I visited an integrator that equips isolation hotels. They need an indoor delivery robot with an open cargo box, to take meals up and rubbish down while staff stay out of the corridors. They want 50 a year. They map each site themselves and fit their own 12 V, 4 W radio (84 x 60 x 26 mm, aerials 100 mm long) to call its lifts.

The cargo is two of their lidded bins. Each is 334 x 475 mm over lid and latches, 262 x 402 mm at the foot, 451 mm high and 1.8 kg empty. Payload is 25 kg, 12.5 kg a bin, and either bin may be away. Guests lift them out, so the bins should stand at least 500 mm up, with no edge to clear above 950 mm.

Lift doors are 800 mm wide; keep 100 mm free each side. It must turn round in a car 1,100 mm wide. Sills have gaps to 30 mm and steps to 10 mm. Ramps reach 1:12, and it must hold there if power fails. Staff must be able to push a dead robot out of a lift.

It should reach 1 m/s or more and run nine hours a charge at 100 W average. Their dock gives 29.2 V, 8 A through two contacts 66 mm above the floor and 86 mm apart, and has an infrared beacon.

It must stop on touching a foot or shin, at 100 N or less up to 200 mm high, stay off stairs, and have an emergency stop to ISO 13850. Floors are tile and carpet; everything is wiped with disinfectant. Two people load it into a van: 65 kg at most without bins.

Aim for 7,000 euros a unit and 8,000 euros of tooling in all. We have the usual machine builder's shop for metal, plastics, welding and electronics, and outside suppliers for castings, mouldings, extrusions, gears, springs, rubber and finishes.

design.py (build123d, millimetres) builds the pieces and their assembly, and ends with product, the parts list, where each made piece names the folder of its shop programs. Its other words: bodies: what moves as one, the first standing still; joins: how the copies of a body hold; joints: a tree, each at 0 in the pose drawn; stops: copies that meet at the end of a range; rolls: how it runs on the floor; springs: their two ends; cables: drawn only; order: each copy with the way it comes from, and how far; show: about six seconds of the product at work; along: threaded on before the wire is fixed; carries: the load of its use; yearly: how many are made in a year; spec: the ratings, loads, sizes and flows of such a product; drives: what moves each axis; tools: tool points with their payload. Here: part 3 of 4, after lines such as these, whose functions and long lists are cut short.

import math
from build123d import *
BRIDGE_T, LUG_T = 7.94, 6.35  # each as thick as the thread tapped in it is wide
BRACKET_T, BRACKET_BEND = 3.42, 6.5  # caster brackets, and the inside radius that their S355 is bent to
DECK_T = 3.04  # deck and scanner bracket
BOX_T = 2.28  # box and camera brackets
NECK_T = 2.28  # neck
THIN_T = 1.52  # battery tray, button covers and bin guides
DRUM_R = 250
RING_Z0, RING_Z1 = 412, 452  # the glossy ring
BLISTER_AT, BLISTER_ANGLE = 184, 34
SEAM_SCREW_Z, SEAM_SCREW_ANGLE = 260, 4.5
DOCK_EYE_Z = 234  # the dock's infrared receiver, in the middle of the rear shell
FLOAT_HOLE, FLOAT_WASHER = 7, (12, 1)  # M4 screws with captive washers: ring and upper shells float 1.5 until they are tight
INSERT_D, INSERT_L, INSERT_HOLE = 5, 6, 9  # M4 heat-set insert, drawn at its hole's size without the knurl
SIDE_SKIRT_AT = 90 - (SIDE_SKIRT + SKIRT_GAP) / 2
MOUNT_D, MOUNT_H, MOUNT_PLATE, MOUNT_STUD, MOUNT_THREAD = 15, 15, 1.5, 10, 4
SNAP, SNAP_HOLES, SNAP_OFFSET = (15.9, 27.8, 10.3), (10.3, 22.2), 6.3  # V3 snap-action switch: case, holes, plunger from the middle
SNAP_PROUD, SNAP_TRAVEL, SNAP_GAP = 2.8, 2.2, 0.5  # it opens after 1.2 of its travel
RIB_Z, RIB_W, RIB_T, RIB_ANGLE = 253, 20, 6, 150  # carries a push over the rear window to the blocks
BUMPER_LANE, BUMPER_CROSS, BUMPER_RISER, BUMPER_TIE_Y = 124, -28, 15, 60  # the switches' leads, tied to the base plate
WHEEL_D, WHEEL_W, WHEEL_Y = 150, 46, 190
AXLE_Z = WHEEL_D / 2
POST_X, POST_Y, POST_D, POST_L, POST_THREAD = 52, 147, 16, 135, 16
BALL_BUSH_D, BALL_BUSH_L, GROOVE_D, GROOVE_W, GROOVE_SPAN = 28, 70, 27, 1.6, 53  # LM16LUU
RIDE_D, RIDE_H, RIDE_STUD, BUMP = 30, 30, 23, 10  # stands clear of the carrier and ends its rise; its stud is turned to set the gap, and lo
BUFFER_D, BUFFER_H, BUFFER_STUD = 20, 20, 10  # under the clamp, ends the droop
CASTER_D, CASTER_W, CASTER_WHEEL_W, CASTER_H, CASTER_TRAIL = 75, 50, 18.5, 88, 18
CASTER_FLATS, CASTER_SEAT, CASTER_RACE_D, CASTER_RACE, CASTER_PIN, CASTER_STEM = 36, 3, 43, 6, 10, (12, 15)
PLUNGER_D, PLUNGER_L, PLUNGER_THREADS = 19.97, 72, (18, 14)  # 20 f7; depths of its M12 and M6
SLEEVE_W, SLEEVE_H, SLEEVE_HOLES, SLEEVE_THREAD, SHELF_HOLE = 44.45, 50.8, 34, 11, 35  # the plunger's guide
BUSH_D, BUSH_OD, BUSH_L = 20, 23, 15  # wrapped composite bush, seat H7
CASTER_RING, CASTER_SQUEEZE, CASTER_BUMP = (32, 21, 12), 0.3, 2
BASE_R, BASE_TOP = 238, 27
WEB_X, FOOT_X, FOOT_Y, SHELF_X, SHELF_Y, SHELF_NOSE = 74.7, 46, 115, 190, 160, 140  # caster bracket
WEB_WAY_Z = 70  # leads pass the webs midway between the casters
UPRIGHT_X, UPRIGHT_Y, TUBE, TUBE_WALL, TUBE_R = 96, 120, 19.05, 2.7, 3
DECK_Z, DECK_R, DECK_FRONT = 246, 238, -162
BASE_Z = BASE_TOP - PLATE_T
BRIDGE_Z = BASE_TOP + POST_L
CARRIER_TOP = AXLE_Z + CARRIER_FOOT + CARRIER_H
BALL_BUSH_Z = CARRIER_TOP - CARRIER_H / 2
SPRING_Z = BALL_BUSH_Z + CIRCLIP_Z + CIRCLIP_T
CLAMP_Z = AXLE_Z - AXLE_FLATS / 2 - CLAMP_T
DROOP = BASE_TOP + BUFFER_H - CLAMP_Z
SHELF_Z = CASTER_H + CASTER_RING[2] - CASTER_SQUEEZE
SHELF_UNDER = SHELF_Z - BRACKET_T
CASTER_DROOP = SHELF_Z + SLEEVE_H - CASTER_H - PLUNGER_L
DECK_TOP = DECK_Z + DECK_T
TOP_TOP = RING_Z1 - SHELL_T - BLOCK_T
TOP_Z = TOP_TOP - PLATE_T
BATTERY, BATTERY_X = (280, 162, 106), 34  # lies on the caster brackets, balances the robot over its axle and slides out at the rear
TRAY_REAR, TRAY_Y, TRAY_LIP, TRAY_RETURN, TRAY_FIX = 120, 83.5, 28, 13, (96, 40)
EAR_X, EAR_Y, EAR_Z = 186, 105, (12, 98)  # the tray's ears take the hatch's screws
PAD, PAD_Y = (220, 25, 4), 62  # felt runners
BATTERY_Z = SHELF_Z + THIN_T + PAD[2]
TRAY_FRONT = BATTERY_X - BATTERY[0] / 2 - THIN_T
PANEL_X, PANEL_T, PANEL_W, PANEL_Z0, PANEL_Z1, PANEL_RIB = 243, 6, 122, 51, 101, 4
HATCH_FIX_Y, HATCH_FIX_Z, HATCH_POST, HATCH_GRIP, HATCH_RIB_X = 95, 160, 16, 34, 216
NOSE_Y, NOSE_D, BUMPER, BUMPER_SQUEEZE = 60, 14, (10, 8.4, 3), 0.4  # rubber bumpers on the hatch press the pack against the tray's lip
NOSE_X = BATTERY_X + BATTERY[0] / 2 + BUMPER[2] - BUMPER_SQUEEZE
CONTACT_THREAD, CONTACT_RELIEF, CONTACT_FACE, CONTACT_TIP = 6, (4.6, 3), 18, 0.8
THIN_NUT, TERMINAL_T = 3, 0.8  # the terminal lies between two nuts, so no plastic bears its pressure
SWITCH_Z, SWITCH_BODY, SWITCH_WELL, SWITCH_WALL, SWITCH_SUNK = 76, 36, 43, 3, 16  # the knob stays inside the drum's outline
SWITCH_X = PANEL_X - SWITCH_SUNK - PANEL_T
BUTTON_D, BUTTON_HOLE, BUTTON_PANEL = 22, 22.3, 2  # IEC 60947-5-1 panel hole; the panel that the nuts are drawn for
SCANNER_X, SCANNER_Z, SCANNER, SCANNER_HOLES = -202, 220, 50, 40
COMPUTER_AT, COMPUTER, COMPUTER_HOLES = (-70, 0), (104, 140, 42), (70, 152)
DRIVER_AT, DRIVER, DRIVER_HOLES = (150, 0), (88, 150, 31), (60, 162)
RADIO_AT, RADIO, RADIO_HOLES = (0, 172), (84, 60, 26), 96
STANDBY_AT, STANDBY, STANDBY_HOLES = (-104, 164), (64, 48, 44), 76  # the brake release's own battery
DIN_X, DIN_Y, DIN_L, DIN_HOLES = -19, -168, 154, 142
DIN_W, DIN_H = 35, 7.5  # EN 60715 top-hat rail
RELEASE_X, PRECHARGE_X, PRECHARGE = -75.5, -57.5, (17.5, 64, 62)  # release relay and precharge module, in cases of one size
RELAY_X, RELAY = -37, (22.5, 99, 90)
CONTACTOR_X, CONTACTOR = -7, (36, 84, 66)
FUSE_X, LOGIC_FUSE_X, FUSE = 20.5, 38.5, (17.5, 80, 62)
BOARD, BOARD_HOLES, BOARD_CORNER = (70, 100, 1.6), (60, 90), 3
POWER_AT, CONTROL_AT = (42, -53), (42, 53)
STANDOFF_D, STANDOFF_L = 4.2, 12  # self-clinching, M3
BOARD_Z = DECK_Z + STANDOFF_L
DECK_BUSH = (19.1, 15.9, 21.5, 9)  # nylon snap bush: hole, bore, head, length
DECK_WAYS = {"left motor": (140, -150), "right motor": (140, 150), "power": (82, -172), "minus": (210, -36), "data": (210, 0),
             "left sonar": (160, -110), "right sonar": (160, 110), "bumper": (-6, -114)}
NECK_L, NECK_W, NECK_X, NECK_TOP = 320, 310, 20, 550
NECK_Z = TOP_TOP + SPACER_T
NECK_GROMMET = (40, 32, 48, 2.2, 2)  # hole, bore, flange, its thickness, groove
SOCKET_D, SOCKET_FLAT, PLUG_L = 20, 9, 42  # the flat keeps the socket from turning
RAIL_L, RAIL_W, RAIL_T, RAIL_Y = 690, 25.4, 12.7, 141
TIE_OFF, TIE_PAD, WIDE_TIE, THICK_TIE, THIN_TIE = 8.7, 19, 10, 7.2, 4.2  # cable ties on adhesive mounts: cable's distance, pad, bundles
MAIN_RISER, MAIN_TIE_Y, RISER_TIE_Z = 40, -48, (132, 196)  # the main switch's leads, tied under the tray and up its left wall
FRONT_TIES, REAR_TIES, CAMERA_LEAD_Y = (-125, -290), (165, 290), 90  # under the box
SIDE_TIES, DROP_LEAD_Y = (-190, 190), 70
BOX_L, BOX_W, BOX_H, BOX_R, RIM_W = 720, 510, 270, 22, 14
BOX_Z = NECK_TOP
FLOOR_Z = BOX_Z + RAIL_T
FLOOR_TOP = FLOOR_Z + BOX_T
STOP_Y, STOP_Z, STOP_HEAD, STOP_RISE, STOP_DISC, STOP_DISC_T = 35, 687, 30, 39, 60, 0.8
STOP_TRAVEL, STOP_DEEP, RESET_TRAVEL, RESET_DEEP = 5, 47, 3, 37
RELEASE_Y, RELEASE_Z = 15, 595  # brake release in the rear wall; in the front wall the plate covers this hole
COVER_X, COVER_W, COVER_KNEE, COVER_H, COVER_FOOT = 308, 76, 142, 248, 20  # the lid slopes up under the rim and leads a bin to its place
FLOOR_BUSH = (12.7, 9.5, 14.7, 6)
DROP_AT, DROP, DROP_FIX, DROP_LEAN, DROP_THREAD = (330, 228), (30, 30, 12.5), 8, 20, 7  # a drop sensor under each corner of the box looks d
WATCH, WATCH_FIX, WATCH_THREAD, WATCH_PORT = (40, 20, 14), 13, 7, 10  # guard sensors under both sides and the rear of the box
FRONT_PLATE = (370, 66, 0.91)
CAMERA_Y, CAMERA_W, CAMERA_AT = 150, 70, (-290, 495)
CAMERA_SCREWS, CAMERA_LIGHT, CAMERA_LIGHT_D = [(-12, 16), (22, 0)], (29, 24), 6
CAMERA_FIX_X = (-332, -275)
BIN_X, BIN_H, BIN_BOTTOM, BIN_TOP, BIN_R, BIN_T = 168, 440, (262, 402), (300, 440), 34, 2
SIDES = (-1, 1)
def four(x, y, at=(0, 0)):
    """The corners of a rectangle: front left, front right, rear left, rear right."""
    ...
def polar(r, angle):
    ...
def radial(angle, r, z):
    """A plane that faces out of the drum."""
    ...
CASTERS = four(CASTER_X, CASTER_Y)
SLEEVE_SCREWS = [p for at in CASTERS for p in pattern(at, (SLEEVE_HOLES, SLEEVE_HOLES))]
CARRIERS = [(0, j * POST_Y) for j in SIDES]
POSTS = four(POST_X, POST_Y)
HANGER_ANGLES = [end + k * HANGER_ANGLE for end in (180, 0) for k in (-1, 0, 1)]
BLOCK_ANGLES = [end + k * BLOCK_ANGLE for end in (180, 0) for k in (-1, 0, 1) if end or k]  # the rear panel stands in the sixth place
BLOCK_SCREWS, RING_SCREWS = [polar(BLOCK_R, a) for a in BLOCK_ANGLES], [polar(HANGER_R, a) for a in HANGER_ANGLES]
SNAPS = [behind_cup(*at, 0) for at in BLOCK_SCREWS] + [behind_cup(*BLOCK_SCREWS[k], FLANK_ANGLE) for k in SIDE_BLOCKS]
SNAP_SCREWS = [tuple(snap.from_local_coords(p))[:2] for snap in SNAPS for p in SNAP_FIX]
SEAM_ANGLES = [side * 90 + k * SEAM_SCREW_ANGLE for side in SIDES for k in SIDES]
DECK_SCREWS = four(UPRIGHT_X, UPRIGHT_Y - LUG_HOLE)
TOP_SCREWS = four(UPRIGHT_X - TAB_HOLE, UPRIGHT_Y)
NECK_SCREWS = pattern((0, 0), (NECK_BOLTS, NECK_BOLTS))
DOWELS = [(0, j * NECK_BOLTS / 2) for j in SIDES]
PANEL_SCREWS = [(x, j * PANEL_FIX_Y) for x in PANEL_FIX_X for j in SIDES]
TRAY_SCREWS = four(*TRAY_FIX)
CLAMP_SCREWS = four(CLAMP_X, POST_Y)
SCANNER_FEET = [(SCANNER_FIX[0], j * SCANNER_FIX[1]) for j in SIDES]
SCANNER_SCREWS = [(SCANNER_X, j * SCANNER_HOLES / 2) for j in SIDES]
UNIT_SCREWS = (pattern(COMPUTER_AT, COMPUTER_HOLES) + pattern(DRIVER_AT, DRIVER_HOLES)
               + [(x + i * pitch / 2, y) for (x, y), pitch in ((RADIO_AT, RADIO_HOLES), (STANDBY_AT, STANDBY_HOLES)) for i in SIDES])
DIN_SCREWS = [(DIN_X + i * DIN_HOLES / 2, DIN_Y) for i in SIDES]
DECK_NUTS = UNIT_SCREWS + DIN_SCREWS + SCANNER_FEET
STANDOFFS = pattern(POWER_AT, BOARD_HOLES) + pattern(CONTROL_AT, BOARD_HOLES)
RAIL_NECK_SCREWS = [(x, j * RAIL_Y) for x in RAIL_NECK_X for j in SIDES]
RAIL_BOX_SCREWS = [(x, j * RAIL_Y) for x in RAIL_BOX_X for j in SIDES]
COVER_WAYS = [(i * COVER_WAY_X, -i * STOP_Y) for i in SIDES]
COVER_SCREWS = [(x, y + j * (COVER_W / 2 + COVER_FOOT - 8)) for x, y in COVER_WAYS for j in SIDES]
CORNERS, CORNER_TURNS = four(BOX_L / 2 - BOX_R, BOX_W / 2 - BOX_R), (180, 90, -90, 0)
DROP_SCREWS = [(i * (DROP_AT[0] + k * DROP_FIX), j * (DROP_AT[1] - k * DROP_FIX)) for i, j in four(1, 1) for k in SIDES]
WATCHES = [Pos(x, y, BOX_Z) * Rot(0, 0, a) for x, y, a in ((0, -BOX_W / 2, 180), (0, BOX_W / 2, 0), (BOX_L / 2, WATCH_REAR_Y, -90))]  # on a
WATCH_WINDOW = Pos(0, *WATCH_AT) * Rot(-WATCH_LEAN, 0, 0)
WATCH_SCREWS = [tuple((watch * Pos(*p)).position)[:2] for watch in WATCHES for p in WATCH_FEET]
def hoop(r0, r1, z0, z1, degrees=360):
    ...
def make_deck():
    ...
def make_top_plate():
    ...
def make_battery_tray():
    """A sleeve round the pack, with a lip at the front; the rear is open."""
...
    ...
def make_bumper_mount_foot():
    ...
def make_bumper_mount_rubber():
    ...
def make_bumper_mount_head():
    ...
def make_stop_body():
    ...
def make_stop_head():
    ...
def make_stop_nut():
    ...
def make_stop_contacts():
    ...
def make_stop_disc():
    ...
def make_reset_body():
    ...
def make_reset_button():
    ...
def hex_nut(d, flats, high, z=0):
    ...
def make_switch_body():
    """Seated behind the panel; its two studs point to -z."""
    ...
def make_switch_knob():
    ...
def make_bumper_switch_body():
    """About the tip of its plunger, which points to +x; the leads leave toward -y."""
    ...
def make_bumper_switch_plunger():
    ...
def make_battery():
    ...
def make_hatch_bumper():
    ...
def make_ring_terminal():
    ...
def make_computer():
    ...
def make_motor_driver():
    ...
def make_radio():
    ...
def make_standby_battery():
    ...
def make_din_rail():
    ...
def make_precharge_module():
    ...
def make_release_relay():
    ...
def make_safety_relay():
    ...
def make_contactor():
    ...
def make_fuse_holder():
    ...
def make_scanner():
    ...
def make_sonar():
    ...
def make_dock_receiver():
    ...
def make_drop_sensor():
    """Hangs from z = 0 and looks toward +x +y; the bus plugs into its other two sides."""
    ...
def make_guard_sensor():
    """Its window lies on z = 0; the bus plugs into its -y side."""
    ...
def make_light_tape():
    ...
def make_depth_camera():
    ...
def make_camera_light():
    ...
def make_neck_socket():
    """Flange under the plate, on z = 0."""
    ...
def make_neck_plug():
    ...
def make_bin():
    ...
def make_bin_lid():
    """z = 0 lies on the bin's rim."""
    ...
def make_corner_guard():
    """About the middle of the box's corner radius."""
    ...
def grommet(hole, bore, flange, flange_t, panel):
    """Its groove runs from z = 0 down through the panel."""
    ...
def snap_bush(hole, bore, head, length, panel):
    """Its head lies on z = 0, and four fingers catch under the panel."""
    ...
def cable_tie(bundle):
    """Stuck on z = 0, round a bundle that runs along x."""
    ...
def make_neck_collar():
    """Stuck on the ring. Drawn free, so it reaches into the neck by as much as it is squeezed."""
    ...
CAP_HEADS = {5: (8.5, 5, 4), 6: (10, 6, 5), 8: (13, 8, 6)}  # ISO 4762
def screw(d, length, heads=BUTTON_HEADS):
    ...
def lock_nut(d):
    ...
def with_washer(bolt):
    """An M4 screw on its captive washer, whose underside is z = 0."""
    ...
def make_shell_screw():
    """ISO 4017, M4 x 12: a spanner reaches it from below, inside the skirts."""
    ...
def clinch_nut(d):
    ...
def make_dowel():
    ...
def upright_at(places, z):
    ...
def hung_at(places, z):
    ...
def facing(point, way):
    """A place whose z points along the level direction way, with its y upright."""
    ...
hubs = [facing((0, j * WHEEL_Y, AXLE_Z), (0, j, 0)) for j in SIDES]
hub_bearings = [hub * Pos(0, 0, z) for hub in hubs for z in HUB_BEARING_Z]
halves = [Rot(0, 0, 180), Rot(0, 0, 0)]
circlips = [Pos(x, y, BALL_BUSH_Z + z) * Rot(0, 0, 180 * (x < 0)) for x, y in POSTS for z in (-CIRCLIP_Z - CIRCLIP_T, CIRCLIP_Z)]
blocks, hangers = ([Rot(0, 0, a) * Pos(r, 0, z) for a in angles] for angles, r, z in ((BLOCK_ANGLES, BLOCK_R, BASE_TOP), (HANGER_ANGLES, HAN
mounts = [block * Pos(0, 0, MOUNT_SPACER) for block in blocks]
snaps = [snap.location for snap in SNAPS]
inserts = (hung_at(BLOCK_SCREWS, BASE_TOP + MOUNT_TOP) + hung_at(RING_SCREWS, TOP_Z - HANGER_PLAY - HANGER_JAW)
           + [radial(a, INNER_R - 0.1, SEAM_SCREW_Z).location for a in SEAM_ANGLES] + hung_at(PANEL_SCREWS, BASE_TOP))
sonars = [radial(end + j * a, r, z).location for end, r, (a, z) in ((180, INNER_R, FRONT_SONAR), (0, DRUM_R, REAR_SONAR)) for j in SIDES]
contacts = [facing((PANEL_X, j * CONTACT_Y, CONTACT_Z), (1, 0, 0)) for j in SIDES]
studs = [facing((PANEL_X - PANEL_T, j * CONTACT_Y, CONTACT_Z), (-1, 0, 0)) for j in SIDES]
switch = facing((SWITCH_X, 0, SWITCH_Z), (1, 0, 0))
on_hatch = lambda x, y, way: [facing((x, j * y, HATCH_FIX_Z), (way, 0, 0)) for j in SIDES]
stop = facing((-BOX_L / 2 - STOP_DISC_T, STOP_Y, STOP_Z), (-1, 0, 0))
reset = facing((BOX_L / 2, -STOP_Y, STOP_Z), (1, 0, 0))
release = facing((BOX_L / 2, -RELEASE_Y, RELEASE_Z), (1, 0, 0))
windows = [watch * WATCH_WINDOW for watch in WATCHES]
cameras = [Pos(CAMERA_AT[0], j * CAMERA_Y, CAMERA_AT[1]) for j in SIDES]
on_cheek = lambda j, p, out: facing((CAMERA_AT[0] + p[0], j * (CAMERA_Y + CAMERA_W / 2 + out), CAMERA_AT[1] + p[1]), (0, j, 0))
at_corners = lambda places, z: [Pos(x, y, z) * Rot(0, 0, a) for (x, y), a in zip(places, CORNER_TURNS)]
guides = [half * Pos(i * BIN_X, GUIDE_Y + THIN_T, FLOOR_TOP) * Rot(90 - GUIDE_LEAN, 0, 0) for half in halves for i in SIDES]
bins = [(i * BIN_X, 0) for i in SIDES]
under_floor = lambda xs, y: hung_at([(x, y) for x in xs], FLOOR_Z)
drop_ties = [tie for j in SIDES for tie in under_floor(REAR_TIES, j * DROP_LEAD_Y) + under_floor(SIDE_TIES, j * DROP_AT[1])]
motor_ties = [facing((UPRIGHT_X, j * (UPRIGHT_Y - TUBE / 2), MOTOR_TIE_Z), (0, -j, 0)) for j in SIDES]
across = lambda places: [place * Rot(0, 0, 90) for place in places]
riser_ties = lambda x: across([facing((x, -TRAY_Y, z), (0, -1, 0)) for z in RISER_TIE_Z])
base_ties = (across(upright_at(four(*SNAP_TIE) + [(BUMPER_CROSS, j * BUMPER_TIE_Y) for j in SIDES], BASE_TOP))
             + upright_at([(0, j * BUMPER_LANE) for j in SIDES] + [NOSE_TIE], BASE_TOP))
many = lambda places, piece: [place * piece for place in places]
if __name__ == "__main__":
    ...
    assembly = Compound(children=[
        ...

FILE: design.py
        *many(upright_at(CASTERS, SHELF_Z), make_caster_guide()),  # Caster guide
        *many([Pos(x, y, SHELF_Z + z) for x, y in CASTERS for z in (0, SLEEVE_H - BUSH_L)], make_caster_bush()),  # Caster bush
        *many(hung_at(SLEEVE_SCREWS, SHELF_UNDER), screw(5, 12)),  # Caster screw
        *many([facing((i * WEB_X, 0, WEB_WAY_Z), (-i, 0, 0)) for i in SIDES], snap_bush(*DECK_BUSH, BRACKET_T)),  # Web cable bush
        *many(upright_at(POSTS, BASE_TOP), tapped_shaft(POST_D, POST_L, (8, POST_THREAD), (8, POST_THREAD))),  # Guide post
        *many(hung_at(POSTS, BASE_Z), screw(8, 16)),  # Post foot screw
        *many(upright_at(CARRIERS, AXLE_Z), make_wheel_carrier()),  # Wheel carrier
        *many(upright_at(POSTS, BALL_BUSH_Z - BALL_BUSH_L / 2), make_ball_bush()),  # Ball bush
        *many(circlips, make_circlip()),  # Circlip
        *many(upright_at(CARRIERS, CLAMP_Z), make_axle_clamp()),  # Axle clamp
        *many(hung_at(CLAMP_SCREWS, CLAMP_Z), screw(6, 25, CAP_HEADS)),  # Clamp screw
        *many(hubs, make_hub_axle()),  # Hub axle
        *many(hubs, make_hub_stator()),  # Hub stator
        *many(hubs, make_hub_winding()),  # Hub winding
        *many(hubs, make_hub_sensor_board()),  # Hub sensor board
        *many(hubs, make_hub_brake_magnet()),  # Hub brake magnet
        *many(hubs, make_hub_brake_armature()),  # Hub brake armature
        *many(hubs, make_hub_brake_lining()),  # Hub brake lining
        *many(hub_bearings, make_hub_bearing_inner()),  # Hub bearing inner ring
        *many(hub_bearings, make_hub_bearing_outer()),  # Hub bearing outer ring
        *many(hubs, make_hub_magnet_ring()),  # Hub magnet ring
        *many(hubs, make_hub_encoder_ring()),  # Hub encoder ring
        *many(hubs, make_hub_shell()),  # Hub shell
        *many(hubs, make_hub_cover()),  # Hub cover
        *many(hubs, make_hub_tyre()),  # Hub tyre
        *many(upright_at(POSTS, SPRING_Z), make_suspension_spring()),  # Suspension spring
        *many(upright_at(CARRIERS, BRIDGE_Z), make_suspension_bridge()),  # Suspension bridge
        *many(upright_at(CARRIERS, CARRIER_TOP + BUMP + RIDE_H), rubber_buffer(RIDE_D, RIDE_H, 8, RIDE_STUD)),  # Ride buffer
        *many(upright_at(CARRIERS, BRIDGE_Z + BRIDGE_T), hex_nut(8, 13, 6.8)),  # Buffer nut
        *many(hung_at(CARRIERS, BASE_TOP), rubber_buffer(BUFFER_D, BUFFER_H, 6, BUFFER_STUD)),  # Bump stop
        *many(upright_at(POSTS, BRIDGE_Z + BRIDGE_T), screw(8, 20)),  # Post head screw
        *many(upright_at(four(UPRIGHT_X, POST_Y), BRIDGE_Z + BRIDGE_T), screw(6, 16)),  # Bridge screw
        Pos(0, 0, SHELF_Z) * make_battery_tray(),  # Battery tray-1
        *many(upright_at(TRAY_SCREWS, SHELF_Z + THIN_T), screw(5, 12)),  # Tray screw
        *many(hung_at(TRAY_SCREWS, SHELF_UNDER), lock_nut(5)),  # Tray nut
        *many(on_hatch(EAR_X - THIN_T, HATCH_FIX_Y, -1), clinch_nut(5)),  # Hatch nut
        *many(upright_at([((TRAY_FRONT + TRAY_REAR) / 2 + THIN_T, j * PAD_Y) for j in SIDES], SHELF_Z + THIN_T), make_battery_pad()),  # Battery pad
        Pos(BATTERY_X, 0, BATTERY_Z) * make_battery(),  # Battery-1
        make_battery_hatch(),  # Battery hatch-1
        *many(on_hatch(NOSE_X, NOSE_Y, 1), make_hatch_bumper()),  # Hatch bumper
        *many(on_hatch(EAR_X + HATCH_GRIP, HATCH_FIX_Y, 1), screw(5, 40, CAP_HEADS)),  # Hatch screw
        Pos(0, 0, BASE_TOP) * make_rear_panel(),  # Rear panel-1
        *many(hung_at(PANEL_SCREWS, BASE_Z), screw(4, 10)),  # Panel screw
        *many(contacts, make_charging_contact()),  # Charging contact
        *many(studs, hex_nut(CONTACT_THREAD, 10, THIN_NUT)),  # Contact thin nut
        *many([stud * Pos(0, 0, THIN_NUT) for stud in studs], make_ring_terminal()),  # Ring terminal
        *many([stud * Pos(0, 0, THIN_NUT + TERMINAL_T) for stud in studs], lock_nut(6)),  # Contact nut
        switch * make_switch_body(),  # Main switch body-1
        switch * make_switch_knob(),  # Main switch knob-1
        switch * Pos(0, 0, PANEL_T) * hex_nut(BUTTON_D, 26, 4),  # Main switch nut-1
        Pos(0, 0, DECK_Z) * make_deck(),  # Deck-1
        *many(upright_at(DECK_SCREWS, DECK_TOP), screw(6, 10)),  # Deck screw
        *many(hung_at(DECK_NUTS, DECK_Z), clinch_nut(4)),  # Deck nut
        *many(upright_at(STANDOFFS, DECK_Z), hoop(1.5, STANDOFF_D / 2, 0, STANDOFF_L)),  # Standoff
        *many(upright_at(DECK_WAYS.values(), DECK_TOP), snap_bush(*DECK_BUSH, DECK_T)),  # Deck cable bush
        Pos(*POWER_AT, BOARD_Z) * make_power_board(),  # Power board-1
        Pos(*CONTROL_AT, BOARD_Z) * make_controller_board(),  # Controller board-1
        *many(upright_at(STANDOFFS, BOARD_Z + BOARD[2]), screw(3, 8)),  # Board screw
        Pos(*COMPUTER_AT, DECK_TOP) * make_computer(),  # Computer-1
        Pos(*DRIVER_AT, DECK_TOP) * make_motor_driver(),  # Motor driver-1
        Pos(*RADIO_AT, DECK_TOP) * make_radio(),  # Radio-1
        Pos(*STANDBY_AT, DECK_TOP) * make_standby_battery(),  # Standby battery-1
        Pos(DIN_X, DIN_Y, DECK_TOP) * make_din_rail(),  # DIN rail-1
        Pos(RELEASE_X, DIN_Y, DECK_TOP + DIN_H) * make_release_relay(),  # Release relay-1
        Pos(PRECHARGE_X, DIN_Y, DECK_TOP + DIN_H) * make_precharge_module(),  # Precharge module-1
        Pos(RELAY_X, DIN_Y, DECK_TOP + DIN_H) * make_safety_relay(),  # Safety relay-1
        Pos(CONTACTOR_X, DIN_Y, DECK_TOP + DIN_H) * make_contactor(),  # Contactor-1
        Pos(FUSE_X, DIN_Y, DECK_TOP + DIN_H) * make_fuse_holder(),  # Fuse holder-1
        Pos(LOGIC_FUSE_X, DIN_Y, DECK_TOP + DIN_H) * make_fuse_holder(),  # Logic fuse holder-1
        Pos(0, 0, DECK_TOP) * make_scanner_bracket(),  # Scanner bracket-1
        Pos(SCANNER_X, 0, SCANNER_Z) * make_scanner(),  # Scanner-1
        *many(upright_at(UNIT_SCREWS, DECK_TOP + 2) + upright_at(DIN_SCREWS, DECK_TOP + 1) + upright_at(SCANNER_FEET, DECK_TOP + DECK_T), screw(4, 8)),  # Unit screw
        *many(hung_at(SCANNER_SCREWS, SCANNER_Z - DECK_T), screw(4, 8)),  # Scanner screw
        *many([Pos(0, 0, SEAM_SCREW_Z) * Rot(0, 0, 90 * j) for j in SIDES], make_seam_block()),  # Seam block
        Pos(0, 0, TOP_Z) * make_top_plate(),  # Top plate-1
        *many(upright_at(TOP_SCREWS, TOP_TOP), screw(8, 14)),  # Top plate screw
        *many(upright_at(DOWELS, TOP_Z), make_dowel()),  # Dowel
        Pos(0, 0, TOP_Z) * make_neck_socket(),  # Neck socket-1
        Pos(0, 0, TOP_TOP) * hex_nut(SOCKET_D, 23, 2.5),  # Neck socket nut-1
        Pos(0, 0, TOP_Z + 18) * make_neck_plug(),  # Neck plug-1
        halves[0] * make_front_shell(),  # Front shell-1
        make_rear_shell(),  # Rear shell-1
        Pos(0, 0, RIB_Z) * make_shell_rib(),  # Shell rib-1
        *many([half * Rot(0, 0, j * BLISTER_ANGLE) for half in halves for j in SIDES], make_caster_skirt()),  # Caster skirt
        halves[0] * make_front_band(),  # Front band-1
        make_rear_band(),  # Rear band-1
        *many(halves, make_light_tape()),  # LED tape
        *many(sonars, make_sonar()),  # Ultrasonic sensor
        radial(0, DRUM_R, DOCK_EYE_Z).location * make_dock_receiver(),  # Dock receiver-1
        *many(halves, make_upper_shell()),  # Upper shell
        *many([Rot(0, 0, 90 * j) for j in SIDES], make_seam_strip()),  # Seam strip
        *many(blocks, make_shell_block()),  # Shell block
        *many(blocks, make_mount_spacer()),  # Mount spacer
        *many(mounts, make_bumper_mount_foot()),  # Bumper mount foot
        *many(mounts, make_bumper_mount_rubber()),  # Bumper mount rubber
        *many(mounts, make_bumper_mount_head()),  # Bumper mount head
        *many(snaps, make_bumper_switch_body()),  # Bumper switch body
        *many(snaps, make_bumper_switch_plunger()),  # Bumper switch plunger
        *many(upright_at(SNAP_SCREWS, BASE_TOP + SNAP[2]), screw(3, 16)),  # Bumper switch screw
        *many(hangers, make_shell_hanger()),  # Shell hanger
        *many(inserts, hoop(2, INSERT_D / 2, -INSERT_L, 0)),  # Insert
        *many(hung_at(BLOCK_SCREWS, BASE_Z), make_shell_screw()),  # Shell screw
        *many([radial(a, DRUM_R, SEAM_SCREW_Z).location for a in SEAM_ANGLES], screw(4, 8)),  # Seam screw
        *many(halves, make_end_skirt()),  # End skirt
        *many([half * Rot(0, 0, j * SIDE_SKIRT_AT) for half in halves for j in SIDES], make_side_skirt()),  # Side skirt
        Pos(0, 0, RING_Z0) * make_top_ring(),  # Top ring-1
        Pos(NECK_X, 0, RING_Z1) * make_neck_collar(),  # Neck collar-1
        *many(upright_at(RING_SCREWS, RING_Z1), with_washer(screw(4, 20))),  # Ring screw
        *many(upright_at(NECK_SCREWS, TOP_TOP), make_neck_spacer()),  # Neck spacer
        Pos(0, 0, NECK_Z) * make_neck(),  # Neck-1
        Pos(0, 0, NECK_Z + NECK_T) * grommet(*NECK_GROMMET),  # Neck grommet-1
        *many(hung_at(RAIL_NECK_SCREWS, NECK_TOP - NECK_T), clinch_nut(6)),  # Neck nut
        *many(upright_at(NECK_SCREWS, NECK_Z + NECK_T), screw(8, 20, CAP_HEADS)),  # Neck bolt
        *many(upright_at([(0, j * RAIL_Y) for j in SIDES], BOX_Z), make_carrier_rail()),  # Carrier rail
        *many([Pos(0, 0, BOX_Z) * half for half in halves[::-1]], make_box_wall()),  # Box wall
        Pos(0, 0, FLOOR_Z) * make_box_floor(),  # Box floor-1
        *many(at_corners(CORNERS, BOX_Z + BOX_H - BOX_T), make_rim_corner()),  # Rim corner
        *many(guides, make_bin_guide()),  # Bin guide
        *many(at_corners(four(*DROP_AT), FLOOR_Z), make_drop_sensor()),  # Drop sensor
        *many(upright_at(DROP_SCREWS, FLOOR_TOP), screw(3, 8)),  # Drop sensor screw
        *many(WATCHES, make_guard_bracket()),  # Guard bracket
        *many(hung_at(WATCH_SCREWS, FLOOR_Z - THIN_T), clinch_nut(3)),  # Guard nut
        *many(upright_at(WATCH_SCREWS, FLOOR_TOP), screw(3, 8)),  # Guard bracket screw
        *many(windows, make_guard_sensor()),  # Guard sensor
        *many([window * back for window in windows for back in hung_at([(i * WATCH_FIX, 0) for i in SIDES], -WATCH[2] - THIN_T)], screw(3, 8)),  # Guard sensor screw
        *many(upright_at(RAIL_BOX_SCREWS, FLOOR_TOP), screw(6, 12)),  # Rail screw
        *many(upright_at(RAIL_NECK_SCREWS, FLOOR_TOP), screw(6, 25)),  # Box screw
        *many(hung_at(COVER_SCREWS, FLOOR_Z), clinch_nut(4)),  # Floor nut
        *many(upright_at(COVER_WAYS, FLOOR_TOP), snap_bush(*FLOOR_BUSH, BOX_T)),  # Floor cable bush
        *many([half * Pos(COVER_X, -STOP_Y, FLOOR_TOP) for half in halves], make_button_cover()),  # Button cover
        *many(upright_at(COVER_SCREWS, FLOOR_TOP + THIN_T), screw(4, 6)),  # Cover screw
        stop * Pos(0, 0, -STOP_DISC_T) * make_stop_disc(),  # Stop disc-1
        stop * make_stop_body(),  # Emergency stop body-1
        stop * make_stop_head(),  # Emergency stop head-1
        stop * Pos(0, 0, BUTTON_PANEL - STOP_DISC_T - BOX_T) * make_stop_nut(),  # Emergency stop nut-1
        stop * make_stop_contacts(),  # Emergency stop contacts-1
        reset * make_reset_body(),  # Reset body-1
        reset * make_reset_button(),  # Reset button-1
        reset * Pos(0, 0, BUTTON_PANEL - BOX_T) * hex_nut(BUTTON_D, 25, 3, -BUTTON_PANEL - 3),  # Reset nut-1
        release * make_reset_body(),  # Release body-1
        release * make_reset_button(),  # Release button-1
        release * Pos(0, 0, BUTTON_PANEL - BOX_T) * hex_nut(BUTTON_D, 25, 3, -BUTTON_PANEL - 3),  # Release nut-1
        facing((-BOX_L / 2, 0, BOX_Z + 2 + FRONT_PLATE[1] / 2), (-1, 0, 0)) * make_front_plate(),  # Front plate-1
        *many(at_corners(CORNERS, BOX_Z), make_corner_guard()),  # Corner guard
        cameras[0] * make_left_camera_bracket(),  # Left camera bracket-1
        cameras[1] * make_right_camera_bracket(),  # Right camera bracket-1
        *many(hung_at([(x, j * RAIL_Y) for j in SIDES for x in CAMERA_FIX_X], BOX_Z - BOX_T), screw(5, 12)),  # Bracket screw
        *many(cameras, make_depth_camera()),  # Depth camera
        *many([on_cheek(j, CAMERA_LIGHT, 0) for j in SIDES], make_camera_light()),  # Camera light
        *many([on_cheek(j, p, BOX_T) for j in SIDES for p in CAMERA_SCREWS], screw(4, 8)),  # Camera screw
        *many(motor_ties + under_floor(FRONT_TIES, STOP_Y) + under_floor(REAR_TIES, -STOP_Y) + base_ties, cable_tie(THICK_TIE)),  # Cable tie
        *many(riser_ties(BUMPER_RISER) + under_floor(FRONT_TIES[:1], -CAMERA_LEAD_Y) + under_floor(FRONT_TIES[:1], CAMERA_LEAD_Y) + drop_ties, cable_tie(THIN_TIE)),  # Small cable tie
        *many(riser_ties(MAIN_RISER) + across(hung_at([(MAIN_RISER, MAIN_TIE_Y)], SHELF_Z)), cable_tie(WIDE_TIE)),  # Wide cable tie
        *many(upright_at(bins, FLOOR_TOP), make_bin()),  # Bin

        *many(upright_at(bins, FLOOR_TOP + BIN_H), make_bin_lid()),  # Bin lid
    ])


# ---------------------------------------------------------------- the product


def copies(name, *numbers):
    return [f"{name}-{k}" for k in numbers]


def first(name, count):
    return copies(name, *range(1, count + 1))


def made(name, material, finish):
    return {name: {"folder": name.lower().replace(" ", "_"), "material": material, "finish": finish}}


def unit(bought, *parts):
    """The parts of one bought unit: name, material, finish, grams and further words."""
    return {name: {"bought": bought, "material": material, "finish": finish, "grams": grams, **(more[0] if more else {})} for name, material, finish, grams, *more in parts}


def thread(male, d, pitch, *runs):
    return {"threads": [{"male": male, "d": d, "pitch": pitch, "from": list(a), "to": list(b)} for a, b in runs]}


def put(names, way=None, travel=40):
    names = [names] if isinstance(names, str) else names
    return {"put": names, "from": list(way), "travel": travel} if way else {"put": names}


def group(name, *steps):
    return {"group": name, "steps": list(steps)}


ABOVE, BELOW, FRONT, REAR, LEFT, RIGHT = (0, 0, 1), (0, 0, -1), (-1, 0, 0), (1, 0, 0), (0, -1, 0), (0, 1, 0)
HANDS = ((1, "left", -1), (2, "right", 1))
STEEL, BRACKET_STEEL, ALLOY, SHEET_ALLOY = "mild steel S235", "structural steel S355", "aluminium 6061-T6", "aluminium 5052-H32"
WHITE, WHITE_PAINT, BLACK_PAINT = "#f2eee4 plastic", "#f2eee4 paint", "#1c1c1c paint"
SOFT = {"flexible": True}

PIECES = {
    **made("Base plate", STEEL, BLACK_PAINT), **made("Caster bracket", BRACKET_STEEL, BLACK_PAINT), **made("Upright", STEEL, BLACK_PAINT),
    **made("Upright tab", STEEL, BLACK_PAINT), **made("Upright lug", STEEL, BLACK_PAINT), **made("Suspension bridge", STEEL, "zinc steel"),
    **made("Caster guide", ALLOY, "aluminium"), **made("Caster buffer", "rubber NR", "black rubber"),
    **made("Wheel carrier", ALLOY, "anodised aluminium"), **made("Axle clamp", ALLOY, "anodised aluminium"), **made("Suspension spring", "spring steel", "steel"),
    **made("Battery tray", "steel DC01", BLACK_PAINT), **made("Battery pad", "felt", "grey fabric"), **made("Battery hatch", "PA12", WHITE),
    **made("Rear panel", "PA12", "black plastic"), **made("Charging contact", "brass C360", "nickel"),
    **made("Deck", SHEET_ALLOY, "aluminium"), **made("Top plate", SHEET_ALLOY, "aluminium"), **made("Scanner bracket", SHEET_ALLOY, BLACK_PAINT),
    **made("Power board", "FR4", "green"), **made("Controller board", "FR4", "green"),
    **made("Front shell", "ABS", WHITE), **made("Rear shell", "ABS", WHITE), **made("Upper shell", "ABS", WHITE), **made("Seam strip", "ABS", "black plastic"),
    **made("Front band", "PC", "#15131c plastic"), **made("Rear band", "PC", "#15131c plastic"), **made("Shell rib", "ABS", "white plastic"), **made("Caster skirt", "PA12", "black plastic"),
    **made("End skirt", "PA12", "black plastic"), **made("Side skirt", "PA12", "black plastic"),
    **made("Shell block", "PA12", "white plastic"), **made("Shell hanger", "PA12", "white plastic"), **made("Seam block", "ABS", "white plastic"), **made("Top ring", "ABS", "glossy black plastic"),
    **made("Mount spacer", ALLOY, "aluminium"), **made("Neck spacer", ALLOY, "aluminium"), **made("Neck", STEEL, BLACK_PAINT), **made("Carrier rail", ALLOY, "aluminium"),
    **made("Box wall", SHEET_ALLOY, WHITE_PAINT), **made("Box floor", SHEET_ALLOY, WHITE_PAINT), **made("Rim corner", SHEET_ALLOY, WHITE_PAINT),
    **made("Front plate", SHEET_ALLOY, WHITE_PAINT), **made("Button cover", SHEET_ALLOY, WHITE_PAINT), **made("Bin guide", SHEET_ALLOY, WHITE_PAINT),
    **made("Left camera bracket", SHEET_ALLOY, "#77706a paint"), **made("Right camera bracket", SHEET_ALLOY, "#77706a paint"), **made("Guard bracket", SHEET_ALLOY, BLACK_PAINT),
    **unit("brushless hub motor 150 x 46, 24 V 150 W, 5 N m, 12 N m peak, with spring-applied brake 5 N m, Hall sensors and 4096 count encoder",
           ("Hub axle", "steel", "steel", 95), ("Hub stator", "laminated silicon steel", "steel", 465), ("Hub winding", "copper", "copper", 480),
           ("Hub brake magnet", "steel with copper coil", "steel", 320), ("Hub brake armature", "steel", "steel", 168), ("Hub brake lining", "friction lining", "dark grey plastic", 14),
           ("Hub sensor board", "glass-epoxy board", "green", 6), ("Hub bearing inner ring", "bearing steel", "steel", 10), ("Hub bearing outer ring", "bearing steel", "steel", 21),
           ("Hub magnet ring", "steel ring with neodymium magnets", "nickel", 235), ("Hub encoder ring", "bonded ferrite", "black plastic", 19),
           ("Hub shell", "aluminium", BLACK_PAINT, 285), ("Hub cover", "aluminium", BLACK_PAINT, 140), ("Hub tyre", "polyurethane rubber", "black rubber", 270)),
    **unit("ball-race twin-wheel castor 75, trail 18, stem M12 x 15, 75 kg", ("Caster mount", "zinc steel", "zinc steel", 116, thread(True, CASTER_STEM[0], 1.75, ((0, 0, 0), (0, 0, CASTER_STEM[1])))),
           ("Caster hood", "pa6", "black plastic", 54), ("Caster left wheel", "pa6", "black plastic", 45), ("Caster right wheel", "pa6", "black plastic", 45)),
    **unit("hard-chromed linear shaft 20 f7 x 72, ends tapped M12 and M6",
           ("Caster plunger", "hardened shaft steel", "chrome", 158, {"threads": thread(False, CASTER_STEM[0], 1.75, ((0, 0, 0), (0, 0, PLUNGER_THREADS[0])))["threads"]
                                                                                + thread(False, 6, 1, ((0, 0, PLUNGER_L), (0, 0, PLUNGER_L - PLUNGER_THREADS[1])))["threads"]})),
    **unit("wrapped composite bush 20 x 23 x 15", ("Caster bush", "mild steel strip with sintered bronze and PTFE lining", "tin-plated steel", 11.4)),
    **unit("large or penny washer M6, 30 x 1.5, zinc steel", ("Plunger washer", "mild steel", "zinc steel", 7.94)),
    **unit("hardened and ground linear shaft 16 h6 x 135, both ends tapped M8",
           ("Guide post", "hardened shaft steel", "ground steel", 200, thread(False, 8, 1.25, ((0, 0, 0), (0, 0, POST_THREAD)), ((0, 0, POST_L), (0, 0, POST_L - POST_THREAD))))),
    **unit("linear ball bush 16 x 28 x 70, long, 1230 N", ("Ball bush", "bearing steel", "ground steel", 145)),
    **unit("shaft circlip DIN 471 28 x 1.5", ("Circlip", "spring steel", "blackened spring steel", 2.7, SOFT)),
    **unit("rubber stop buffer 30 x 30, stud M8 x 23, 50 Shore A", ("Ride buffer", "rubber", "black rubber", 44, thread(True, 8, 1.25, ((0, 0, 0), (0, 0, RIDE_STUD))))),
    **unit("rubber buffer mount 15 x 15 M4, 45 Shore A, stud 10 mm and tapped hole",
           ("Bumper mount foot", "zinc steel", "zinc steel", 2.3, thread(False, 4, 0.7, ((0, 0, 0), (0, 0, MOUNT_THREAD)))), ("Bumper mount rubber", "rubber", "black rubber", 2.4),
           ("Bumper mount head", "zinc steel", "zinc steel", 2.9, thread(True, 4, 0.7, ((0, 0, MOUNT_H), (0, 0, MOUNT_H + MOUNT_STUD))))),
    **unit("sealed snap-action microswitch V3, plunger, normally closed, with leads, 5 A", ("Bumper switch body", "pbt", "black plastic", 7), ("Bumper switch plunger", "pbt", "red plastic", 0.1)),
    **unit("rubber stop buffer 20 x 20, stud M6 x 10", ("Bump stop", "rubber", "black rubber", 12, thread(True, 6, 1, ((0, 0, 0), (0, 0, BUFFER_STUD))))),
    **unit("LiFePO4 battery pack 25.6 V 40 Ah, with handle, protection board, thermistor, CAN charge gauge and a fused one-way charge port", ("Battery", "ABS case", "#27456e plastic", 10000)),
    **unit("standby NiMH battery module 24 V 0.6 Ah, with fuse, thermistor and 12 V 1 W trickle charger", ("Standby battery", "ABS case", "#27456e plastic", 310)),
    **unit("multi-zone time-of-flight guard sensor, 120 x 65 degree field, 2 m, 12 V 100 mA, RS485 in and out",
           ("Guard sensor", "PC", "black plastic", 15, thread(False, 3, 0.5, *[((i * WATCH_FIX, 0, -WATCH[2]), (i * WATCH_FIX, 0, WATCH_THREAD - WATCH[2])) for i in SIDES]))),
    **unit("multi-zone time-of-flight drop sensor, 60 degree field, 2 m, 12 V 40 mA, RS485 in and out",
           ("Drop sensor", "PC", "black plastic", 14, thread(False, 3, 0.5, *[((k * DROP_FIX, -k * DROP_FIX, 0), (k * DROP_FIX, -k * DROP_FIX, -DROP_THREAD)) for k in SIDES]))),
    **unit("infrared dock receiver 16 mm with two eyes, plug and push-in rubber sleeve, 3.3 V 2 mA", ("Dock receiver", "rubber", "black plastic", 8)),
    **unit("brass thin nut M6, DIN 439", ("Contact thin nut", "brass", "brass", 1.5, thread(False, CONTACT_THREAD, 1, ((0, 0, 0), (0, 0, THIN_NUT))))),
    **unit("button head screw M4 x 20 with captive 12 mm washer", ("Ring screw", "steel", "blackened steel", 3.2, thread(True, 4, 0.7, ((0, 0, 0), (0, 0, FLOAT_WASHER[1] - 20))))),
    **unit("self-adhesive closed-cell foam sealing strip 10 x 8", ("Neck collar", "foam", "black rubber", 14)),
    **unit("ring terminal M6, 2.5 mm2", ("Ring terminal", "tinned copper", "tin", 2)),
    **unit("battery main switch 22 mm, 48 V 50 A", ("Main switch body", "pa6", "black plastic", 70, thread(True, BUTTON_D, 1.5, ((0, 0, 0), (0, 0, PANEL_T + 5)))),
           ("Main switch knob", "pa6", "red plastic", 3), ("Main switch nut", "pa6", "black plastic", 2, thread(False, BUTTON_D, 1.5, ((0, 0, 0), (0, 0, 4))))),
    **unit("fanless computer 12 V 18 W", ("Computer", "aluminium", "#3a3d42 paint", 850)),
    **unit("two-channel brushless servo driver 24 V, 15 A and 30 A peak a channel, CAN, stop and safe-torque-off inputs, two 24 V brake outputs", ("Motor driver", "aluminium", BLACK_PAINT, 430)),
    **unit("Wi-Fi and LTE radio router 12 V 4 W", ("Radio", "aluminium", "grey paint", 200)),
    **unit("top-hat rail 35 x 7.5, EN 60715", ("DIN rail", "zinc steel", "zinc steel", 40)),
    **unit("two-channel safety relay 12 V 2 W, PL d, with off-delay, feedback loop and spring clip for the rail", ("Safety relay", "pa6", "yellow plastic", 190)),
    **unit("DC contactor 63 A, coil 12 V 3 W, with two NC mirror contacts and spring clip for the rail", ("Contactor", "pa6", "grey plastic", 240)),
    **unit("precharge time relay with 47 ohm resistor, coil 12 V 0.5 W, with spring clip for the rail", ("Precharge module", "pa6", "grey plastic", 60)),
    **unit("brake release relay, four changeover contacts 3 A, coil 24 V 1 W, with spring clip for the rail", ("Release relay", "pa6", "grey plastic", 65)),
    **unit("fuse holder with fuse 10 x 38, 30 A DC, with spring clip for the rail", ("Fuse holder", "pa6", "white plastic", 65)),
    **unit("fuse holder with fuse 10 x 38, 4 A DC, with spring clip for the rail", ("Logic fuse holder", "pa6", "white plastic", 65)),
    **unit("self-adhesive mount 19 x 19 with cable tie 3.6, drawn to 7 mm", ("Cable tie", "pa6", "black plastic", 1.2)),
    **unit("self-adhesive mount 19 x 19 with cable tie 3.6, drawn to 10 mm", ("Wide cable tie", "pa6", "black plastic", 1.3)),
    **unit("self-adhesive mount 19 x 19 with cable tie 3.6, drawn to 4 mm", ("Small cable tie", "pa6", "black plastic", 1.1)),
    **unit("2D laser scanner, 10 m, 12 V 3.6 W, Ethernet", ("Scanner", "PC", "black plastic", 130, thread(False, 4, 0.7, *[((0, j * SCANNER_HOLES / 2, 0), (0, j * SCANNER_HOLES / 2, 7)) for j in SIDES]))),
    **unit("ultrasonic sensor 16 mm with plug and push-in rubber sleeve, 12 V 20 mA, RS485", ("Ultrasonic sensor", "rubber", "black plastic", 8)),
    **unit("self-adhesive LED tape, 18 blue lens LEDs, 12 V 1.5 W", ("LED tape", "flexible circuit", "#5560ff plastic", 14, SOFT)),
    **unit("depth camera with hood, USB, 5 V 2 W",
           ("Depth camera", "ABS", "black plastic", 190, thread(False, 4, 0.7, *[((x, j * CAMERA_W / 2, z), (x, j * (CAMERA_W / 2 - 8), z)) for x, z in CAMERA_SCREWS for j in SIDES])),
           ("Camera light", "PC", "#5560ff plastic", 0.2)),
    **unit("keyed circular connector, 20 mm panel socket with plug, 24 pins", ("Neck socket", "nickel zinc", "nickel", 24, thread(True, SOCKET_D, 1, ((0, 0, 0), (0, 0, 18)))),
           ("Neck socket nut", "nickel brass", "nickel", 3, thread(False, SOCKET_D, 1, ((0, 0, 0), (0, 0, 2.5)))),
           ("Neck plug", "nickel zinc", "nickel", 32, thread(False, SOCKET_D, 1, ((0, 0, -7), (0, 0, 0))))),
    **unit("emergency stop button 22 mm, 30 mm head, twist release, 2 NC",
           ("Emergency stop body", "pa6", "black plastic", 14, thread(True, BUTTON_D, 1.5, ((0, 0, -13), (0, 0, -0.5)))), ("Emergency stop head", "pa6", "red plastic", 9),
           ("Emergency stop nut", "pa6", "grey plastic", 4, thread(False, BUTTON_D, 1.5, ((0, 0, -8), (0, 0, -2)))), ("Emergency stop contacts", "pa6", "grey plastic", 28)),
    **unit("yellow backing disc 60 for a 22 mm stop button", ("Stop disc", "PVC", "#e0b020 plastic", 3)),
    **{name: part for button, kind in (("Reset", "reset button 22 mm with key lug and 29 mm bezel, momentary, lit 12 V"), ("Release", "push button 22 mm with key lug and 29 mm bezel, momentary, 24 V 5 A"))
       for name, part in unit(f"flush {kind}", (f"{button} body", "stainless steel 304", "stainless steel", 28.8, thread(True, BUTTON_D, 1, ((0, 0, 0), (0, 0, -16)))),
                              (f"{button} button", "stainless steel 304", "stainless steel", 4.8),
                              (f"{button} nut", "nickel brass", "nickel", 5, thread(False, BUTTON_D, 1, ((0, 0, -2), (0, 0, -5))))).items()},
    **unit("self-adhesive corner cushion 65 x 50", ("Corner guard", "TPU", "#efe8d6 plastic", 27)),
    **unit("nylon snap bush for a 19.1 mm hole, bore 15.9", ("Deck cable bush", "pa6", "black plastic", 0.9)),
    **unit("nylon snap bush for a 19.1 mm hole in plate to 3.5, bore 15.9", ("Web cable bush", "pa6", "black plastic", 0.9)),
    **unit("nylon snap bush for a 12.7 mm hole, bore 9.5", ("Floor cable bush", "pa6", "black plastic", 0.5)),
    **unit("rubber grommet for a 40 mm hole, 40 x 32, 2 mm panel", ("Neck grommet", "rubber", "black rubber", 6.9, SOFT)),
    **unit("storage bin with latching lid, 50 litres", ("Bin", "PP", "translucent white plastic", 1400, {"prop": True}), ("Bin lid", "PP", "translucent white plastic", 380, {"prop": True})),
    **{name: {"bought": size} for size, names in {
        "ISO7380 M3x8": ["Board screw", "Drop sensor screw", "Guard bracket screw", "Guard sensor screw"], "ISO7380 M3x16": ["Bumper switch screw"],
        "ISO7380 M4x6": ["Cover screw"], "ISO7380 M4x8": ["Scanner screw", "Seam screw", "Unit screw", "Camera screw"], "ISO4017 M4x12": ["Shell screw"],
        "ISO7380 M4x10": ["Panel screw"], "ISO7380 M5x12": ["Caster screw", "Tray screw", "Bracket screw"],
        "ISO7380 M6x10": ["Deck screw"], "ISO7380 M6x12": ["Rail screw", "Plunger screw"], "ISO7380 M6x16": ["Foot screw", "Bridge screw"], "ISO7380 M6x25": ["Box screw"],
        "ISO7380 M8x12": ["Upright screw"], "ISO7380 M8x14": ["Top plate screw"], "ISO7380 M8x16": ["Post foot screw"], "ISO7380 M8x20": ["Post head screw"],
        "ISO4762 M5x40": ["Hatch screw"], "ISO4762 M6x25": ["Clamp screw"], "ISO4762 M8x20": ["Neck bolt"],
        "ISO7040 M5": ["Tray nut"], "ISO7040 M6": ["Contact nut", "Foot nut"], "ISO4032 M8": ["Buffer nut"],
        "CLINCH M3": ["Guard nut"], "CLINCH M4": ["Deck nut", "Floor nut"], "CLINCH M5": ["Hatch nut"], "CLINCH M6": ["Neck nut"],
        "STANDOFF M3x12": ["Standoff"], "INSERT M4x6": ["Insert"], "ISO2338 6x16": ["Dowel"], "FOOT 10x3": ["Hatch bumper"]}.items() for name in names},
}


def hub_fixed(k):
    return [f"Hub {name}-{k}" for name in ("axle", "stator", "winding", "sensor board", "brake magnet", "brake armature")] + copies("Hub bearing inner ring", 2 * k - 1, 2 * k)


def hub_turning(k):
    return [f"Hub {name}-{k}" for name in ("shell", "cover", "tyre", "magnet ring", "encoder ring", "brake lining")] + copies("Hub bearing outer ring", 2 * k - 1, 2 * k)


def circlips_of(k):
    """The lower and the upper one of a ball bush."""
    return copies("Circlip", 2 * k - 1, 2 * k)


def mount(k):
    return [f"Bumper mount {name}-{k}" for name in ("foot", "rubber", "head")]


def caster(k):
    return [f"Caster {name}-{k}" for name in ("mount", "hood", "left wheel", "right wheel")]


BODIES = {"frame": ["Base plate-1"], "stop head": ["Emergency stop head-1"], "reset button": ["Reset button-1"], "release button": ["Release button-1"], "switch knob": ["Main switch knob-1"]}
JOINTS = [
    {"name": "stop", "type": "slide", "on": "frame", "moves": "stop head", "at": [-BOX_L / 2, STOP_Y, STOP_Z], "axis": REAR, "range": [0, STOP_TRAVEL],
     "holds_by": ["Emergency stop head-1", "Emergency stop body-1"]},
    {"name": "reset", "type": "slide", "on": "frame", "moves": "reset button", "at": [BOX_L / 2, -STOP_Y, STOP_Z], "axis": FRONT, "range": [0, RESET_TRAVEL],
     "holds_by": ["Reset button-1", "Reset body-1"]},
    {"name": "brake release", "type": "slide", "on": "frame", "moves": "release button", "at": [BOX_L / 2, -RELEASE_Y, RELEASE_Z], "axis": FRONT, "range": [0, RESET_TRAVEL],
     "holds_by": ["Release button-1", "Release body-1"]},
    {"name": "main switch", "type": "hinge", "on": "frame", "moves": "switch knob", "at": [SWITCH_X, 0, SWITCH_Z], "axis": REAR, "range": [0, 90],
     "holds_by": ["Main switch knob-1", "Main switch body-1"]},
]
for k, snap in enumerate(SNAPS, 1):
    BODIES[f"bumper switch {k}"] = [f"Bumper switch plunger-{k}"]
    JOINTS += [{"name": f"bumper switch {k}", "type": "slide", "on": "frame", "moves": f"bumper switch {k}", "at": list(snap.origin), "axis": list(-snap.x_dir), "range": [0, SNAP_TRAVEL],
                "holds_by": [f"Bumper switch plunger-{k}", f"Bumper switch body-{k}"]}]
# A wheel's travel ends at a rubber stop each way. A caster's droop ends at its washer; upward the load presses its rubber ring, and the range takes the whole loaded robot on one pair.
STOPS, SPRINGS, DRIVES, ROLLING = [], [], [], []
for k, hand, j in HANDS:
    BODIES[f"{hand} carrier"] = [f"Wheel carrier-{k}", f"Axle clamp-{k}", *copies("Clamp screw", k, k + 2), *copies("Ball bush", k, k + 2), *circlips_of(k), *circlips_of(k + 2), *hub_fixed(k)]
    BODIES[f"{hand} wheel"] = hub_turning(k)
    JOINTS += [{"name": f"{hand} suspension", "type": "slide", "on": "frame", "moves": f"{hand} carrier", "at": [0, j * POST_Y, BALL_BUSH_Z], "axis": ABOVE, "range": [DROOP, BUMP], "holds_by": "load"},
               {"name": f"{hand} wheel", "type": "hinge", "on": f"{hand} carrier", "moves": f"{hand} wheel", "at": [0, j * WHEEL_Y, AXLE_Z], "axis": LEFT}]
    STOPS += [{"joint": f"{hand} suspension", "at": DROOP, "between": [f"Axle clamp-{k}", f"Bump stop-{k}"]},
              {"joint": f"{hand} suspension", "at": BUMP, "between": [f"Wheel carrier-{k}", f"Ride buffer-{k}"]}]
    SPRINGS += [{"copy": f"Suspension spring-{n}", "from": [f"{hand} carrier", [*POSTS[n - 1], SPRING_Z]], "to": ["frame", [*POSTS[n - 1], BRIDGE_Z]]} for n in (k, k + 2)]
    # Direct drive: 1.2 m/s and 1 m/s2 at most, 0.5 m/s on a ramp, 0.3 m/s in reverse. It takes a lift's sill forward, at 0.5 m/s, and turns round in the car.
    # Without power the brakes close: 2 x 5 N m hold 133 N at the tyres, against 69 N when loaded on a 1:12 ramp.
    # Each bin is meant for 12.5 kg, and either may be off.
    DRIVES += [{"joint": f"{hand} wheel", "by": [f"Hub stator-{k}", f"Hub magnet ring-{k}"], "rated": 5, "peak": 12, "speed": 918, "brake": True}]
    ROLLING += [[f"{hand} wheel", f"Hub tyre-{k}"]]
for k, (x, y) in enumerate(CASTERS, 1):
    BODIES[f"caster {k} plunger"] = [f"{name}-{k}" for name in ("Caster plunger", "Caster mount", "Caster buffer", "Plunger washer", "Plunger screw")]
    BODIES[f"caster {k}"] = [f"Caster hood-{k}"]
    JOINTS += [{"name": f"caster {k} suspension", "type": "slide", "on": "frame", "moves": f"caster {k} plunger", "at": [x, y, SHELF_Z], "axis": ABOVE, "range": [CASTER_DROOP, CASTER_BUMP], "holds_by": "load"},
               {"name": f"caster {k} swivel", "type": "hinge", "on": f"caster {k} plunger", "moves": f"caster {k}", "at": [x, y, CASTER_H], "axis": ABOVE}]
    STOPS += [{"joint": f"caster {k} suspension", "at": CASTER_DROOP, "between": [f"Plunger washer-{k}", f"Caster guide-{k}"]},
              {"joint": f"caster {k} suspension", "at": CASTER_BUMP, "between": [f"Caster buffer-{k}", f"Caster guide-{k}"]}]
    for hand in ("left", "right"):
        BODIES[f"caster {k} {hand} wheel"] = [f"Caster {hand} wheel-{k}"]
        JOINTS += [{"name": f"caster {k} {hand} roll", "type": "hinge", "on": f"caster {k}", "moves": f"caster {k} {hand} wheel", "at": [x + CASTER_TRAIL, y, CASTER_D / 2], "axis": LEFT}]
        ROLLING += [[f"caster {k} {hand} roll", f"Caster {hand} wheel-{k}"]]
for k, end, i in ((1, "front", -1), (2, "rear", 1)):
    BODIES[f"{end} bin"] = [f"Bin-{k}", f"Bin lid-{k}"]
    JOINTS += [{"name": f"{end} bin", "type": "slide", "on": "frame", "moves": f"{end} bin", "at": [i * BIN_X, 0, FLOOR_TOP], "axis": ABOVE, "range": [0, BOX_H], "loose": True}]


def joined(how, names, to):
    return [[name, to, how] for name in names]


BLOCKS, HANGERS = first("Shell block", len(BLOCK_ANGLES)), first("Shell hanger", len(HANGER_ANGLES))
FRONT_SKIRTS, REAR_SKIRTS = ([*copies("Caster skirt", 2 * k - 1, 2 * k), f"End skirt-{k}", *copies("Side skirt", 2 * k - 1, 2 * k)] for k in (1, 2))
INSERT_SEATS = BLOCKS + HANGERS + copies("Seam block", 1, 1, 2, 2) + ["Rear panel-1"] * len(PANEL_SCREWS)
FLOOR_TIES = copies("Cable tie", 3, 4, 5, 6) + first("Small cable tie", 4 + 2 * len(REAR_TIES + SIDE_TIES))[2:]
BASE_TIES, TRAY_WALL_TIES = first("Cable tie", 15)[6:], first("Small cable tie", 2) + first("Wide cable tie", 2)
RAIL_UNITS = ["Logic fuse holder-1", "Fuse holder-1", "Contactor-1", "Safety relay-1", "Precharge module-1", "Release relay-1"]


def inserts_of(seat):
    return [f"Insert-{k}" for k, name in enumerate(INSERT_SEATS, 1) if name == seat]


JOINS = [
    # MIG fillet welds on the uprights. TIG on the box: two wall seams, the rim's corners, and short stitches along the floor's flanges, under the box
    *[j for k in range(1, 5) for j in joined("weld", copies("Upright tab", 2 * k - 1, 2 * k) + copies("Upright lug", 2 * k - 1, 2 * k), f"Upright-{k}")],
    ["Box wall-1", "Box wall-2", "weld"], *joined("weld", first("Box wall", 2) + first("Bin guide", 4), "Box floor-1"),
    *[j for k in (1, 2) for j in joined("weld", copies("Rim corner", k, k + 2) + copies("Bin guide", 2 * k - 1, 2 * k), f"Box wall-{k}")],
    *[j for k in range(1, 5) for j in joined("press", copies("Caster bush", 2 * k - 1, 2 * k), f"Caster guide-{k}") + joined("snap", circlips_of(k), f"Ball bush-{k}")],
    *[j for k in (1, 2, 3) for j in joined("press", copies("Guard nut", 2 * k - 1, 2 * k), f"Guard bracket-{k}")],
    *joined("press", first("Deck nut", len(DECK_NUTS)) + first("Standoff", len(STANDOFFS)), "Deck-1"), *joined("press", first("Hatch nut", 2), "Battery tray-1"),
    *joined("press", first("Neck nut", 4), "Neck-1"), *joined("press", first("Floor nut", 4), "Box floor-1"), *joined("press", first("Dowel", 2), "Top plate-1"),
    *[[f"Insert-{k}", seat, "press"] for k, seat in enumerate(INSERT_SEATS, 1)],
    *joined("press", copies("Ultrasonic sensor", 1, 2), "Front band-1"), *joined("press", [*copies("Ultrasonic sensor", 3, 4), "Dock receiver-1"], "Rear shell-1"),
    # Methacrylate adhesive on blocks, hangers, skirts and mount spacers, solvent cement on bands, rib and strips; the felt, foam, bumpers, tapes, tie mounts, plate and cushions are self-adhesive
    *joined("glue", [*BLOCKS[:3], "Front band-1", *FRONT_SKIRTS], "Front shell-1"),
    *joined("glue", [*BLOCKS[3:], "Rear band-1", "Shell rib-1", *REAR_SKIRTS], "Rear shell-1"),
    *[[f"Mount spacer-{k}", f"Bumper mount foot-{k}", "glue"] for k in range(1, len(BLOCKS) + 1)],
    *joined("glue", [*HANGERS[:3], "Seam strip-1"], "Upper shell-1"), *joined("glue", [*HANGERS[3:], "Seam strip-2"], "Upper shell-2"),
    ["LED tape-1", "Front band-1", "glue"], ["LED tape-2", "Rear band-1", "glue"], ["Neck collar-1", "Top ring-1", "glue"],
    *joined("glue", first("Battery pad", 2), "Battery tray-1"), *joined("glue", first("Hatch bumper", 2), "Battery hatch-1"),
    ["Cable tie-1", "Upright-3", "glue"], ["Cable tie-2", "Upright-4", "glue"], *joined("glue", FLOOR_TIES, "Box floor-1"),
    *joined("glue", BASE_TIES, "Base plate-1"), *joined("glue", [*TRAY_WALL_TIES, "Wide cable tie-3"], "Battery tray-1"),
    *joined("glue", ["Front plate-1", *copies("Corner guard", 1, 3)], "Box wall-1"), *joined("glue", copies("Corner guard", 2, 4), "Box wall-2"),
    *[[f"Axle clamp-{k}", f"Hub axle-{k}", "clamp"] for k in (1, 2)],
    *joined("clamp", RAIL_UNITS, "DIN rail-1"),
    *joined("snap", first("Deck cable bush", len(DECK_WAYS)), "Deck-1"), *joined("snap", first("Floor cable bush", 2), "Box floor-1"),
    *[[f"Web cable bush-{k}", f"Caster bracket-{k}", "snap"] for k in (1, 2)],
]


def outward(angle):
    return (*polar(1, angle), 0)


def upright_steps(k):
    j = SIDES[(k - 1) % 2]
    return group(f"upright {k}", put(f"Upright-{k}"), put(f"Upright tab-{2 * k - 1}", BELOW), put(f"Upright tab-{2 * k}", ABOVE),
                 put(f"Upright lug-{2 * k - 1}", (0, j, 0)), put(f"Upright lug-{2 * k}", (0, -j, 0)))


def caster_steps(k):
    return [group(f"caster guide {k}", put(f"Caster guide-{k}"), put(f"Caster bush-{2 * k - 1}", BELOW), put(f"Caster bush-{2 * k}", ABOVE)),
            group(f"sprung caster {k}", put(caster(k)), put(f"Caster buffer-{k}", ABOVE), put(f"Caster plunger-{k}", ABOVE))]


def caster_frame_steps(k, end, inward):
    a, b = 2 * k - 1, 2 * k
    return group(f"{end} caster frame", put(f"Caster bracket-{k}"), put(f"Web cable bush-{k}", inward), put(f"@upright {a}", ABOVE), put(f"@upright {b}", ABOVE),
                 put(copies("Upright screw", *range(4 * k - 3, 4 * k + 1)), BELOW, 100), put(f"@caster guide {a}", ABOVE), put(f"@caster guide {b}", ABOVE),
                 put(copies("Caster screw", *range(8 * k - 7, 8 * k + 1)), BELOW, 100), put(f"@sprung caster {a}", BELOW, 150), put(f"@sprung caster {b}", BELOW, 150),
                 put(copies("Plunger washer", a, b), ABOVE), put(copies("Plunger screw", a, b), ABOVE))


def drive_steps(k, hand, j):
    (low_a, high_a), (low_b, high_b) = circlips_of(k), circlips_of(k + 2)
    return group(f"{hand} drive", put(f"Wheel carrier-{k}"), put(copies("Ball bush", k, k + 2), BELOW, 80), put([low_a, low_b], BELOW), put([high_a, high_b], ABOVE),
                 put(hub_fixed(k) + hub_turning(k), BELOW, 120), put(f"Axle clamp-{k}", BELOW), put(copies("Clamp screw", k, k + 2), BELOW, 50))


def guard_steps(k):
    look = tuple(Plane(WATCHES[k - 1] * WATCH_WINDOW).z_dir)
    return group(f"guard {k}", put(f"Guard bracket-{k}"), put(copies("Guard nut", 2 * k - 1, 2 * k), BELOW), put(f"Guard sensor-{k}", look),
                 put(copies("Guard sensor screw", 2 * k - 1, 2 * k), [-v for v in look]))


def over_and_in(name, j, lift):
    """In from the side, under the uprights' top tabs, and down the posts."""
    return {"put": [name], "path": [[0, 0, lift], [0, j * 150, 0]]}


def into_shell(names):
    angles = dict(zip(BLOCKS + HANGERS, BLOCK_ANGLES + HANGER_ANGLES))
    return [put(f"@{name.lower()} with insert", outward(angles[name] + 180)) for name in names]


def camera_steps(k, hand, j):
    return group(f"{hand} camera", put(f"Carrier rail-{k}"), put(f"{hand.title()} camera bracket-1", BELOW), put(copies("Bracket screw", 2 * k - 1, 2 * k), BELOW),
                 put([f"Depth camera-{k}", f"Camera light-{k}"], (0, -j, 0), 100), put(copies("Camera screw", 2 * k - 1, 2 * k), (0, j, 0)))


ORDER = [
    *[upright_steps(k) for k in range(1, 5)], *[drive_steps(*hand) for hand in HANDS],
    *[step for k in range(1, 5) for step in caster_steps(k)], caster_frame_steps(1, "front", REAR), caster_frame_steps(2, "rear", FRONT),
    *[group(f"{hand} bridge", put(f"Suspension bridge-{k}"), put(f"Ride buffer-{k}", BELOW), put(f"Buffer nut-{k}", ABOVE)) for k, hand, j in HANDS],
    group("tray", put("Battery tray-1"), put(first("Hatch nut", 2), FRONT), put(first("Battery pad", 2), ABOVE, 130)),
    group("hatch", put("Battery hatch-1"), put(first("Hatch bumper", 2), FRONT)),
    group("rear panel", put("Rear panel-1"), put(inserts_of("Rear panel-1"), BELOW), put(first("Charging contact", 2), REAR), put(first("Contact thin nut", 2), FRONT),
          put(first("Ring terminal", 2), FRONT), put(first("Contact nut", 2), FRONT), put(["Main switch body-1", "Main switch knob-1"], FRONT, 100), put("Main switch nut-1", REAR)),
